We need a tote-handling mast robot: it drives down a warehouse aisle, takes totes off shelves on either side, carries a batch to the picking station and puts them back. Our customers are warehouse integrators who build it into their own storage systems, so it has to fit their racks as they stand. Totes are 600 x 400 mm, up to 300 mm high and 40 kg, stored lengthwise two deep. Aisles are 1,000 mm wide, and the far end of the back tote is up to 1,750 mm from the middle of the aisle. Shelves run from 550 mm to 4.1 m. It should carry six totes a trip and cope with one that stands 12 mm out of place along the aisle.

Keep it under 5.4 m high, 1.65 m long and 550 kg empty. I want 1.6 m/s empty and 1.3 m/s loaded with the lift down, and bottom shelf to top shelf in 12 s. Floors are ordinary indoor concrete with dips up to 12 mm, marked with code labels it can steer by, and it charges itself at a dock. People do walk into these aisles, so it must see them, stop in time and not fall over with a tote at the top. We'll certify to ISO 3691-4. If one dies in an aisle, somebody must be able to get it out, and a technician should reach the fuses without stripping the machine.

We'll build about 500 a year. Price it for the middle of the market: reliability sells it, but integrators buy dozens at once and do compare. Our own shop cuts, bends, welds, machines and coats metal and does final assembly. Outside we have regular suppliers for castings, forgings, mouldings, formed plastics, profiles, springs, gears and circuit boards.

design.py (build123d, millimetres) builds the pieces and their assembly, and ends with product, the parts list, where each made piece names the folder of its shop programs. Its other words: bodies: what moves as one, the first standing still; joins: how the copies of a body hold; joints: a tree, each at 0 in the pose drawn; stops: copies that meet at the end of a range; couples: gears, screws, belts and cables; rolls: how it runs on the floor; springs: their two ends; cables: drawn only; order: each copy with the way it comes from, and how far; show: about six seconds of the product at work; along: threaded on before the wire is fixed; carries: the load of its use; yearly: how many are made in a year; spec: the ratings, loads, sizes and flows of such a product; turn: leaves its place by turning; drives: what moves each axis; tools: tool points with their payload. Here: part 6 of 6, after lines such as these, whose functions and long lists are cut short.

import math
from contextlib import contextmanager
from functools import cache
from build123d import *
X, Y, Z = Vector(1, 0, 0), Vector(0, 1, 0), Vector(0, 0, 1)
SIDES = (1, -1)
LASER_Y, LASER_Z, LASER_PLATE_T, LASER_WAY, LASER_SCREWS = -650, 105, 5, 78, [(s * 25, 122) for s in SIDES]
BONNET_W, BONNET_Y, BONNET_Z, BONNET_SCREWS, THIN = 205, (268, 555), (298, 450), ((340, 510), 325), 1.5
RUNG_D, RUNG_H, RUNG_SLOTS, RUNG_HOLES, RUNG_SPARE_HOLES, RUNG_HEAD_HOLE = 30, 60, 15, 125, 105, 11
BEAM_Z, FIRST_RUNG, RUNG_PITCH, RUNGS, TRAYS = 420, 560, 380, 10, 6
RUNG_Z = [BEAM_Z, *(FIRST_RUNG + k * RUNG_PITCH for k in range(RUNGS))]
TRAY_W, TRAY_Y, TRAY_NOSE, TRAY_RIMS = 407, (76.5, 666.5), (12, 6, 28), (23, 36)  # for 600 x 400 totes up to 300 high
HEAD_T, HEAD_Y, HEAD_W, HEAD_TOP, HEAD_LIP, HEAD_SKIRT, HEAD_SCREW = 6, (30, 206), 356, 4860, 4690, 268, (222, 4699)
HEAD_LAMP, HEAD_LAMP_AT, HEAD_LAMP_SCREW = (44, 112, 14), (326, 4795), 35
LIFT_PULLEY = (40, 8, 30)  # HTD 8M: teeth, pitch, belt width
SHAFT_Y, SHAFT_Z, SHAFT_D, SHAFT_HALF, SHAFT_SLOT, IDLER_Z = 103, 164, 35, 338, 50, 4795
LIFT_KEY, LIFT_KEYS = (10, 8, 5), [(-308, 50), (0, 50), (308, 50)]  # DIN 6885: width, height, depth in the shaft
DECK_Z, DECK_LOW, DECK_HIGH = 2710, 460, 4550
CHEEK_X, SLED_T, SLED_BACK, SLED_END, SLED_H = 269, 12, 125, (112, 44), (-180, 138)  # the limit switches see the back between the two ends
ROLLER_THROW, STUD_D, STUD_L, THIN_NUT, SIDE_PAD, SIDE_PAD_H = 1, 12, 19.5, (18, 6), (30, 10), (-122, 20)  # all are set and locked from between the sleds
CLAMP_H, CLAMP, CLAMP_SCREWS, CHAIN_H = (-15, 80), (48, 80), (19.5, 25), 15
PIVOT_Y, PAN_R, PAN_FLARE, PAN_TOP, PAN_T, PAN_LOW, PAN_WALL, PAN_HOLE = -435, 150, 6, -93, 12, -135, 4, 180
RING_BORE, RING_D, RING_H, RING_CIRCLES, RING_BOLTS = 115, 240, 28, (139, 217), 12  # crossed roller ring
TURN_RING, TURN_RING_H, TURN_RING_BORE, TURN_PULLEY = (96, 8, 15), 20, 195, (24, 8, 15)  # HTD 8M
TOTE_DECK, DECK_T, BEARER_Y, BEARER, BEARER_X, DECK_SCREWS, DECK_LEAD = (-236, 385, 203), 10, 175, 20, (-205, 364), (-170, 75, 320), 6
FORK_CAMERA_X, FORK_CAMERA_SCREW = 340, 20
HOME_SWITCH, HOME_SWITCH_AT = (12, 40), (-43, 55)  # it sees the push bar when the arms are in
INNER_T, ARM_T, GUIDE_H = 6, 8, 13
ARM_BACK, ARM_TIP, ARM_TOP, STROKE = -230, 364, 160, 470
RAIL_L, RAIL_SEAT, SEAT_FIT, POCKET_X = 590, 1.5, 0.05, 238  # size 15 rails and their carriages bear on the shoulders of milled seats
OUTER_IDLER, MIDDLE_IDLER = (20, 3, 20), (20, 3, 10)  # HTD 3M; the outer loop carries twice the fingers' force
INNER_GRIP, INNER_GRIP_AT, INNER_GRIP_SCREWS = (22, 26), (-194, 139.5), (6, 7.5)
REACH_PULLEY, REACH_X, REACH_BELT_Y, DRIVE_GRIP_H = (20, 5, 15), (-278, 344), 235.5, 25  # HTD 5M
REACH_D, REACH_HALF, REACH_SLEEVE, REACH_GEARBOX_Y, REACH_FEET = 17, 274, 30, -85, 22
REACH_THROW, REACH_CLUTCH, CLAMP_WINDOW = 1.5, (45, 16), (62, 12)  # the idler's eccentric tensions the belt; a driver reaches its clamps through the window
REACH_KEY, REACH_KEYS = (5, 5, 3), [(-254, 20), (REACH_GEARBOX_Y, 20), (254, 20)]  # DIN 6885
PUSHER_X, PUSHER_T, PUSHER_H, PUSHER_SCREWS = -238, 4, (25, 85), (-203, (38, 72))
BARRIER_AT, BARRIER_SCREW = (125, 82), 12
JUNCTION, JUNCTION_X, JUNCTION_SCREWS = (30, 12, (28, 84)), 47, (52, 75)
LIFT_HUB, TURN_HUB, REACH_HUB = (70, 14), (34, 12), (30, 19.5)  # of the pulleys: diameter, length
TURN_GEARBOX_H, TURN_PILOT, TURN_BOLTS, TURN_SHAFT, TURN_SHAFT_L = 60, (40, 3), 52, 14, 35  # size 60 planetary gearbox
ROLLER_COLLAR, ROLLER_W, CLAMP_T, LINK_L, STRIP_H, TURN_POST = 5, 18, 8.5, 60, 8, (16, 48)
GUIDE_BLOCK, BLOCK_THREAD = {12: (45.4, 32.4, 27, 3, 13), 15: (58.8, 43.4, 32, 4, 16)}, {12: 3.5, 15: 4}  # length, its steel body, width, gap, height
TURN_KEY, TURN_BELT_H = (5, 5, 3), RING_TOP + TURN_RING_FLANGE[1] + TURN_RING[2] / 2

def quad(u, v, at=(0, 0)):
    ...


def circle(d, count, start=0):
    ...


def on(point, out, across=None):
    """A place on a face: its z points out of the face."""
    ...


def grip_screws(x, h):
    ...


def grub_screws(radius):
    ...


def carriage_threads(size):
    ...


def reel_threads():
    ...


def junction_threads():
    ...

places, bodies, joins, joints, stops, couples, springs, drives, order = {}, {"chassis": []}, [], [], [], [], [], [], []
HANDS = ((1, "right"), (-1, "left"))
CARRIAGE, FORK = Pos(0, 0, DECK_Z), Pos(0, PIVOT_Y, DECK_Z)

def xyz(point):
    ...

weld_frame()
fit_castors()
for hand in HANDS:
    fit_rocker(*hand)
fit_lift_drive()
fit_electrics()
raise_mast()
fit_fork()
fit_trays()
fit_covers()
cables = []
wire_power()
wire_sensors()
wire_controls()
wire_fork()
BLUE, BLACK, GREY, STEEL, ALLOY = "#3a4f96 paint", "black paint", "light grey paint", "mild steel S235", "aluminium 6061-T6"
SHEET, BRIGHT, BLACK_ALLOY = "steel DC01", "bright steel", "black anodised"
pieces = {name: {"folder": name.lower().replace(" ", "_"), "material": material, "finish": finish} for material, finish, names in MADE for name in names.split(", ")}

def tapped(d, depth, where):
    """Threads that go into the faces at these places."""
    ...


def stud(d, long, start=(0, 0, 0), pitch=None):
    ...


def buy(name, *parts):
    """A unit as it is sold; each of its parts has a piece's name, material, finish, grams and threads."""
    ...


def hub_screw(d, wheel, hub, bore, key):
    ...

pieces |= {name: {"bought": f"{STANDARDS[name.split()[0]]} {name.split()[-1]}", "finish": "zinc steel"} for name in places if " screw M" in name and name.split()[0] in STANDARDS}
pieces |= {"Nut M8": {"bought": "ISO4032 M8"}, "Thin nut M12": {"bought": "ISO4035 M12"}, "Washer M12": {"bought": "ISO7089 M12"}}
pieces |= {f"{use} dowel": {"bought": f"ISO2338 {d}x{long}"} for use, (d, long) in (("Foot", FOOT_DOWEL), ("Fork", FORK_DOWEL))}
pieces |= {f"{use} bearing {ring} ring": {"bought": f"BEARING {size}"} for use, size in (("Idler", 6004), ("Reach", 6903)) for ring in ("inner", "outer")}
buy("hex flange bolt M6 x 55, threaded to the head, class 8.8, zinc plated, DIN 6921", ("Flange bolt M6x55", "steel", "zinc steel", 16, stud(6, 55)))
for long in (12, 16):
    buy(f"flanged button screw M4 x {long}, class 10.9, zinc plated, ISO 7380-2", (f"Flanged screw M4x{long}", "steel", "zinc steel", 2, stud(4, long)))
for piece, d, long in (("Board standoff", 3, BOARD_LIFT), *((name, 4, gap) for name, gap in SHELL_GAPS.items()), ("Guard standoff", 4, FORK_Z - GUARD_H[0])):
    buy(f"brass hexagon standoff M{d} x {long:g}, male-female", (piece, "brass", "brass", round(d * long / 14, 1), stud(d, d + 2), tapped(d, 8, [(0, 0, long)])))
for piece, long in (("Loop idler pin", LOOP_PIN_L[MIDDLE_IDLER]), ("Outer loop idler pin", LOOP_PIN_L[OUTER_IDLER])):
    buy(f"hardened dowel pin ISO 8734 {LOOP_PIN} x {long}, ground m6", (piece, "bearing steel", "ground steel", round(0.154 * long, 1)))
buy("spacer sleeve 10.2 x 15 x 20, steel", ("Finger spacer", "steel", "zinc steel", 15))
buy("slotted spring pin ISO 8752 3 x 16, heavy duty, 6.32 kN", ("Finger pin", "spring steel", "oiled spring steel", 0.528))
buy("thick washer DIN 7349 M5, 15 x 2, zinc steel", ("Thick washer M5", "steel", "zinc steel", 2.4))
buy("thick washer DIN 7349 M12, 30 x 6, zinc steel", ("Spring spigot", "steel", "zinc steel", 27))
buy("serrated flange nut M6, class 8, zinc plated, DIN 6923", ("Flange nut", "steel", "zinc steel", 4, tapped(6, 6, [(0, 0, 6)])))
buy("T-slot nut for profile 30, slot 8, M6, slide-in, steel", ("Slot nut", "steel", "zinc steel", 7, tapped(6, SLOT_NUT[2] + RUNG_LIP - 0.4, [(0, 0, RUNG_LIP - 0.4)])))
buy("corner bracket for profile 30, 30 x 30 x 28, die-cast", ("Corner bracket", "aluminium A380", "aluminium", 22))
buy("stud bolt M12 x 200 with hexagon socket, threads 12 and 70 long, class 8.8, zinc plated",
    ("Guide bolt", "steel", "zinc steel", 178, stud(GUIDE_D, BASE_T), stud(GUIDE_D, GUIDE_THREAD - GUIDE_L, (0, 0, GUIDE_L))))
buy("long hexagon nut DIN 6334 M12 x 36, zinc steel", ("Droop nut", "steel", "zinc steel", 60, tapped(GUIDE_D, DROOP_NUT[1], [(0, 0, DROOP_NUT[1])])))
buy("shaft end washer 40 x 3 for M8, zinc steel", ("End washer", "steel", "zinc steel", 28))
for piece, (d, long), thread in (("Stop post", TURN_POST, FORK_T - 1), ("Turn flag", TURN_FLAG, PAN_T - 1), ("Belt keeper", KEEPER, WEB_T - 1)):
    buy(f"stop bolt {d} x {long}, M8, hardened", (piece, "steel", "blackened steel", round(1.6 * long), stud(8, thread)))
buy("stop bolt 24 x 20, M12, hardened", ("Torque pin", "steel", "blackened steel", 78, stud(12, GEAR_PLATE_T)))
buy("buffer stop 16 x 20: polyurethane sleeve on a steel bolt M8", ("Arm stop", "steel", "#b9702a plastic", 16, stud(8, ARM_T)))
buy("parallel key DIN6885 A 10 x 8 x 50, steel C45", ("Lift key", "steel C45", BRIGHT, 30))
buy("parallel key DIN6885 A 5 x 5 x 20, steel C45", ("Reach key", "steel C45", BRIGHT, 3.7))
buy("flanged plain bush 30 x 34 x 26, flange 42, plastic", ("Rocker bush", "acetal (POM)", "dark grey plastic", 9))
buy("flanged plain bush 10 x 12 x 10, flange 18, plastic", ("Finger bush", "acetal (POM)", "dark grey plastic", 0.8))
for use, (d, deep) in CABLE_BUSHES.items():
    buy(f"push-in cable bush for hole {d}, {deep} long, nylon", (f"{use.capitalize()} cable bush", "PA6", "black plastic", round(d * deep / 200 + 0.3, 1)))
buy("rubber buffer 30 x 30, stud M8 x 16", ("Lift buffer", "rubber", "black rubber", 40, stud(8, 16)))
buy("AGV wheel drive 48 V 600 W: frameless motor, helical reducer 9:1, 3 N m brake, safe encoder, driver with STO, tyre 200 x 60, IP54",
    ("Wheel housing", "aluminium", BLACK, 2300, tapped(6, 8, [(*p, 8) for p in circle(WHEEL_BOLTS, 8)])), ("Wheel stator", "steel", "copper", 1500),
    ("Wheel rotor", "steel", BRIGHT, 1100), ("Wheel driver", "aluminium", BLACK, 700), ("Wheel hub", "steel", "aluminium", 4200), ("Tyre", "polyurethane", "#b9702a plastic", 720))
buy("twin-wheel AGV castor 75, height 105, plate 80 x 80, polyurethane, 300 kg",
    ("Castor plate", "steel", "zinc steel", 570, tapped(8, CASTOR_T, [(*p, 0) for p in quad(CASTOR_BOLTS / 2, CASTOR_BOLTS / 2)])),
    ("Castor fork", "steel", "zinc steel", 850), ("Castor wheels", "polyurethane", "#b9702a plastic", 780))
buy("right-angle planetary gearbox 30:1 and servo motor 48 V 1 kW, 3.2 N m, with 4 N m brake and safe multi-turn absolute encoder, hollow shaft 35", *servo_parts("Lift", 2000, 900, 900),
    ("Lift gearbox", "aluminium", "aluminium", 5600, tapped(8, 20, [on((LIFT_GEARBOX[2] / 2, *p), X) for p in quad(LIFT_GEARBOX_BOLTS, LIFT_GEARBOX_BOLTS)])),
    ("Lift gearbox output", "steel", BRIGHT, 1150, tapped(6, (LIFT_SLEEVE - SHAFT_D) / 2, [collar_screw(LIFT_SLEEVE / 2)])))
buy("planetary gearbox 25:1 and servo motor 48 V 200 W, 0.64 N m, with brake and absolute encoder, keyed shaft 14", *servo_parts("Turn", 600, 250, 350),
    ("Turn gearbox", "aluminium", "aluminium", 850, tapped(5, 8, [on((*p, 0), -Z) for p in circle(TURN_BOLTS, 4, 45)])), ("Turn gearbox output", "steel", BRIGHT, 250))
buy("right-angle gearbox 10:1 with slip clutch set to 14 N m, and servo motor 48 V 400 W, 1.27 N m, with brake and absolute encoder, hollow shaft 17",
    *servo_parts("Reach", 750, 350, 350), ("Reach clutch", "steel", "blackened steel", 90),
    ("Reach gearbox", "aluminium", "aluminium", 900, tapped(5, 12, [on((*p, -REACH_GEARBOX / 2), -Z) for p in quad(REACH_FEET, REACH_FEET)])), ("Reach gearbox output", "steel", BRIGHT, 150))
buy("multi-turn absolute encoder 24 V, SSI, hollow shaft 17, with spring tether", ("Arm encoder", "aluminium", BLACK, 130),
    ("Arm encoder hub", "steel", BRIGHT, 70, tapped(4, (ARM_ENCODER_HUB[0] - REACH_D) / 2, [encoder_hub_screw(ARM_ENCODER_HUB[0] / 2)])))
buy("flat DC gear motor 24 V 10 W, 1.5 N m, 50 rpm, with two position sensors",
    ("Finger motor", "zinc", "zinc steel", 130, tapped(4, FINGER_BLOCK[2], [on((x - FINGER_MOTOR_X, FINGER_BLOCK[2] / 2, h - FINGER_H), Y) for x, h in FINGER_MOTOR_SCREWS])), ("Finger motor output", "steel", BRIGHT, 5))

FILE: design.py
buy("flanged ball bearing unit UCF207, sealed, shaft 35", ("Shaft bearing", "cast iron", "green paint", 1284), ("Shaft bearing ring", "bearing steel", BRIGHT, 216, tapped(8, 5.5, grub_screws(23))))
buy("bolted crossed roller bearing 115 x 240 x 28, static 135 kN", ("Slewing outer ring", "bearing steel", "ground steel", 3971),
    ("Slewing inner ring", "bearing steel", "ground steel", 2829, tapped(8, RING_H, [(*p, RING_H) for p in circle(RING_CIRCLES[0], RING_BOLTS)])))
buy("guide roller 40 x 18 on an eccentric stud M12 with hexagon socket, throw 1, sealed needle bearing, polyamide tyre, 2.2 kN",
    ("Roller stud", "steel", "blackened steel", 62, stud(STUD_D, STUD_L, (ROLLER_THROW, 0, 3 - SLED_T))), ("Guide roller", "PA6", "white plastic", 62))
buy("thrust pad 30 with acetal face, on a screw M12 with hexagon socket", ("Side pad", "steel", "zinc steel", 55, stud(STUD_D, STUD_L, (0, 0, 10))))
for size, rating, rail, carriage in ((12, 3.72, 384, 54), (15, 6.37, 625, 92)):
    buy(f"profile rail and carriage miniature {size}, long, {RAIL_L} long, {rating} kN", (f"Rail {size}", "bearing steel", "ground steel", rail),
        (f"Rail carriage {size}", "bearing steel", "ground steel", carriage, tapped(3, BLOCK_THREAD[size], carriage_threads(size))))
buy("timing pulley HTD 8M, 40 teeth, 30 mm belt, bore 35, keyway", ("Lift pulley", "steel", "blackened steel", 2150, hub_screw(6, LIFT_PULLEY, LIFT_HUB, SHAFT_D, LIFT_KEY)))
buy("timing pulley HTD 8M, 24 teeth, 15 mm belt, bore 14, keyway", ("Turn pulley", "aluminium 6061", "aluminium", 150, hub_screw(5, TURN_PULLEY, TURN_HUB, TURN_SHAFT, TURN_KEY)))
buy("timing pulley HTD 5M, 20 teeth, 15 mm belt, bore 17, keyway", ("Reach pulley", "aluminium 6061", "aluminium", 46, hub_screw(4, REACH_PULLEY, REACH_HUB, REACH_D, REACH_KEY)))
buy("idler pulley HTD 8M, 40 teeth, 30 mm belt, for two 6004 bearings", ("Lift idler", "aluminium 6061", "aluminium", 610))
buy("idler pulley HTD 5M, 20 teeth, 15 mm belt, on ball bearings, eccentric stud M12 with hexagon socket", ("Reach idler", "aluminium 6061", "aluminium", 36),
    ("Reach idler stud", "steel", "blackened steel", 80, stud(STUD_D, ARM_T + THIN_NUT[1] + 1.5, (REACH_THROW, 0, 3 - ARM_T))))
buy("idler pulley HTD 3M, 20 teeth, 10 mm belt, with needle bearing HK0509, 2.4 kN", ("Loop idler", "aluminium 6061", "aluminium", 11))
buy("idler pulley HTD 3M, 20 teeth, 20 mm belt, with two needle bearings HK0509, 4.8 kN", ("Outer loop idler", "aluminium 6061", "aluminium", 19))
buy("timing belt round-tooth 8 mm, 30 wide, open, 9568 long, 1196 teeth, polyurethane with steel cords", ("Lift belt", "polyurethane", "light grey plastic", 1900))
buy("timing belt round-tooth 8 mm, 15 wide, endless, 1152 long, 144 teeth", ("Turn belt", "rubber", "black rubber", 100))
buy("timing belt round-tooth 5 mm, 15 wide, open, 1340 long, 268 teeth, steel cords", ("Reach belt", "rubber", "black rubber", 80))
buy("timing belt round-tooth 3 mm, 10 wide, open, 1200 long, 400 teeth, polyurethane with steel cords, 320 N", ("Arm loop", "polyurethane", "black plastic", 31))
buy("timing belt round-tooth 3 mm, 20 wide, open, 1200 long, 400 teeth, polyurethane with steel cords, 640 N", ("Outer loop", "polyurethane", "black plastic", 62))
buy("toothed belt clamp HTD 8M, 30 wide", ("Belt clamp bed", "aluminium 6061", "aluminium", 56), ("Belt clamp jaw", "steel", "zinc steel", 180, tapped(5, CLAMP_T, [(*p, CLAMP_T) for p in quad(*CLAMP_SCREWS)])))
buy("slotted belt clamp HTD 5M, 15 wide", ("Reach belt clamp", "aluminium 6061", "aluminium", 29, tapped(4, 10, [on((x, 0, h), Y) for x, h in grip_screws(0, DRIVE_GRIP_H)])))
for piece, idler, grams in (("Loop clamp", MIDDLE_IDLER, 15), ("Outer loop clamp", OUTER_IDLER, 23)):
    buy(f"slotted belt clamp HTD 3M, {idler[2]} wide", (piece, "aluminium 6061", "aluminium", grams, tapped(4, 5.5, [on((x, 0, 0), -Z) for x, _ in grip_screws(0, 0)])))
buy("slotted belt clamp HTD 3M, 10 wide, four screws", ("Inner loop clamp", "aluminium 6061", "aluminium", 16, tapped(4, 5.5, [on((*p, 0), -Z) for p in quad(*INNER_GRIP_SCREWS)])))
buy("end bracket with strain relief for drag chain 30 x 30", ("Chain bracket", "PA6", "black plastic", 40, tapped(5, 12, [on((0, s * 15, 0), -Z) for s in SIDES])))
buy("lithium-ion battery 50.4 V 42 Ah, 100 A, with protection board, thermistor, CAN and pilot input", ("Battery", "steel", "dark grey paint", 19000))
buy("DC contactor 48 V 125 A with precharge and mirror contact, coil 24 V", ("Contactor", "PA6", "black plastic", 430))
buy("fuse 80 V 100 A in its holder", ("Main fuse", "PA6", "black plastic", 110))
buy("fuse block 80 V with return bar: 40 A, three of 25 A, and 10 A on an input of its own", ("Branch fuses", "PA6", "black plastic", 240))
buy("brake resistor 4 ohm 200 W, aluminium-clad, with thermal switch", ("Brake resistor", "aluminium", "aluminium", 480))
buy("fanless computer 24 V 30 W with inertial unit, radio, two CAN and three Ethernet ports", ("Computer", "aluminium", "dark grey paint", 1200))
buy("servo amplifier 48 V 25 A, 70 A peak, with STO, brake output and release input, dynamic brake relay and chopper", ("Lift amplifier", "aluminium", BLACK, 750))
buy("servo amplifier 48 V 10 A, 30 A peak, with STO, brake output, release input, home input and a second encoder input", ("Fork amplifier", "aluminium", BLACK, 220))
buy("safety controller 24 V, two-channel, PL d, with speed and position monitor for three encoders, Ethernet, and a switched output of 2 A", ("Safety controller", "PA6", "yellow plastic", 300))
buy("DC converter 48 V to 24 V 240 W", ("Converter", "aluminium", "aluminium", 320))
buy("floor code camera 24 V 4 W with ring light", ("Floor camera", "aluminium", BLACK, 330))
buy("shelf code camera 24 V 3 W with light, Ethernet", ("Fork camera", "aluminium", BLACK, 110, tapped(4, 11, [(0, s * FORK_CAMERA_SCREW, 0) for s in SIDES])))
buy("charge contacts 60 V 100 A, two poles and a pilot, dead until docked", ("Charge contacts", "PA6", "black plastic", 300))
buy("safety laser scanner 24 V 5 W, 3 m protective field, 10 m warning field, switched field sets", ("Laser scanner", "PC", "black plastic", 450, tapped(4, 10, [on((x, 0, z - LASER_Z), Y) for x, z in LASER_SCREWS])))
buy("safety edge 15 x 30, self-adhesive, 24 V", ("Safety edge", "rubber EPDM", "black rubber", 330))
buy("emergency stop switch with one-piece body, panel hole 22, head 40, twist release, 2 NC", ("Stop button", "PA6", "yellow plastic", 35, stud(22, 14)), ("Stop button head", "PA6", "red plastic", 14))
buy("panel ring nut M22 x 1.5, plastic", ("Stop button nut", "PA6", "grey plastic", 4, tapped(22, 6, [(0, 0, 6)])))
buy("panel ring nut M22 x 1.5, metal", ("Control nut", "zinc", "nickel", 11, tapped(22, 6, [(0, 0, 6)])))
for piece, colour, name in (("Reset button", "blue", "push button, momentary, flush, 1 NO, lit 24 V"), ("Release button", "yellow", "push button, momentary, flush, 1 NO, 24 V 3 A"),
                            ("Mode switch", "grey", "key switch, 4 positions, maintained, 4 poles, 24 V 3 A"), ("Service socket", "black", "circular socket, 12 poles, 24 V 5 A, with dust cap")):
    buy(f"{name}, panel hole 22", (piece, "PA6", "black plastic", 30, stud(22, 14)), (f"{piece} cap", "PA6", f"{colour} plastic", 4))
buy("battery isolator switch 80 V 125 A, panel hole 22", ("Isolator", "PA6", "red plastic", 60, stud(22, 14)), ("Isolator contacts", "PA6", "black plastic", 220, tapped(22, 14, [on((0, 0, 0), -Z)])))
buy("Wi-Fi antenna 2.4 and 5 GHz, panel hole 22", ("Antenna", "ABS", "black plastic", 45, stud(22, 14)), ("Antenna nut", "PA6", "black plastic", 4, tapped(22, 6, [(0, 0, 6)])))
buy("LED module 24 V 2 W, six LEDs, self-adhesive", ("Nose lamp", "PC", "white plastic", 35))
buy("LED marker lamp 24 V 3 W, green", ("Head lamp", "PC", "#30e060 plastic", 60, tapped(4, 9, [on((0, s * HEAD_LAMP_SCREW, 0), -Z) for s in SIDES])))
buy("inductive limit switch 24 V, 8 mm range", ("Limit switch", "PA6", "black plastic", 55))
buy("inductive safety proximity switch M12 x 1, 24 V, 4 mm range, two OSSD outputs, PL d, with its nut", ("Home switch", "brass", "nickel", 22, stud(HOME_SWITCH[0], HOME_SWITCH[1] - 6, pitch=1)),
    ("Home switch nut", "brass", "nickel", 4, [{"male": False, "d": HOME_SWITCH[0], "pitch": 1, "from": [0, 0, 4], "to": [0, 0, 0]}]))
buy("spring cord reel with slip ring, 7 cores, 24 V 2 A, cord 5 across, 1.5 m of travel, 12 N", ("Cord reel", "PA6", "black plastic", 290, tapped(4, 8, reel_threads())))
buy("flat junction box with cord grip and two sockets", ("Junction box", "PA6", "black plastic", 22, tapped(4, JUNCTION[1], junction_threads())))
buy("light barrier 24 V, red light, sender or receiver", ("Light barrier", "PC", "red plastic", 12, tapped(3, 7, [on((s * BARRIER_SCREW, 0, 0), -Z) for s in SIDES])))
for piece in ("Lift belt", "Turn belt", "Reach belt", "Arm loop", "Outer loop", "Finger pin"):
    pieces[piece]["flexible"] = True

TRAY_LEVEL = RUNG_Z[5] + RUNG_H / 2 + THIN + 2 - DECK_Z
TRAY_PUSH = (TRAY_Y[1] - THIN - 602 - PIVOT_Y - PUSHER_X - PUSHER_T) // 3  # a tote of 600 ends just short of the tray's back rim
WHEELS = [(f"{hand} wheel", f"Tyre-{n}") for n, (_, hand) in enumerate(HANDS, 1)] + [(f"castor wheels {n}", f"Castor wheels-{n}") for n in range(1, 5)]

product = {
    "name": "Tote-handling mast robot",
    "yearly": 500,
    "pieces": pieces,
    "bodies": bodies,
    "joins": joins,
    "joints": joints,
    "stops": stops,
    "couples": couples,
    "springs": springs,
    "drives": drives,
    "tools": [{"on": "Tote deck-1", "at": xyz(FORK * Pos(sum(TOTE_DECK[:2]) / 2)), "payload_kg": 40}],
    "rolls": {"along": [0, -1, 0], "wheels": [list(wheel) for wheel in WHEELS]},
    "cables": cables,
    "order": order,
    "show": [
        {"move": {"roll": 600, "lift": 300}, "seconds": 1.3},
        {"move": {"reach": STROKE - 5}, "seconds": 1.1},
        {"move": {"left finger": 90, "right finger": 90}, "seconds": 0.4},
        {"move": {"reach": 0}, "seconds": 1.1},
        {"move": {"turn": 90, "lift": TRAY_LEVEL}, "seconds": 2},
        {"move": {"reach": TRAY_PUSH}, "seconds": 0.7},
        {"move": {"left finger": 0, "right finger": 0}, "seconds": 0.4},
        {"move": {"reach": 0}, "seconds": 0.6},
    ],
    "carries": [{"on": [f"Tray-{n}"], "newtons": 400} for n in range(1, TRAYS + 1)] + [{"on": ["Tote deck-1"], "newtons": 400}],
    "spec": {"size": [870, 1490, HEAD_TOP], "grams": 470000, "volts": 50.4},
}
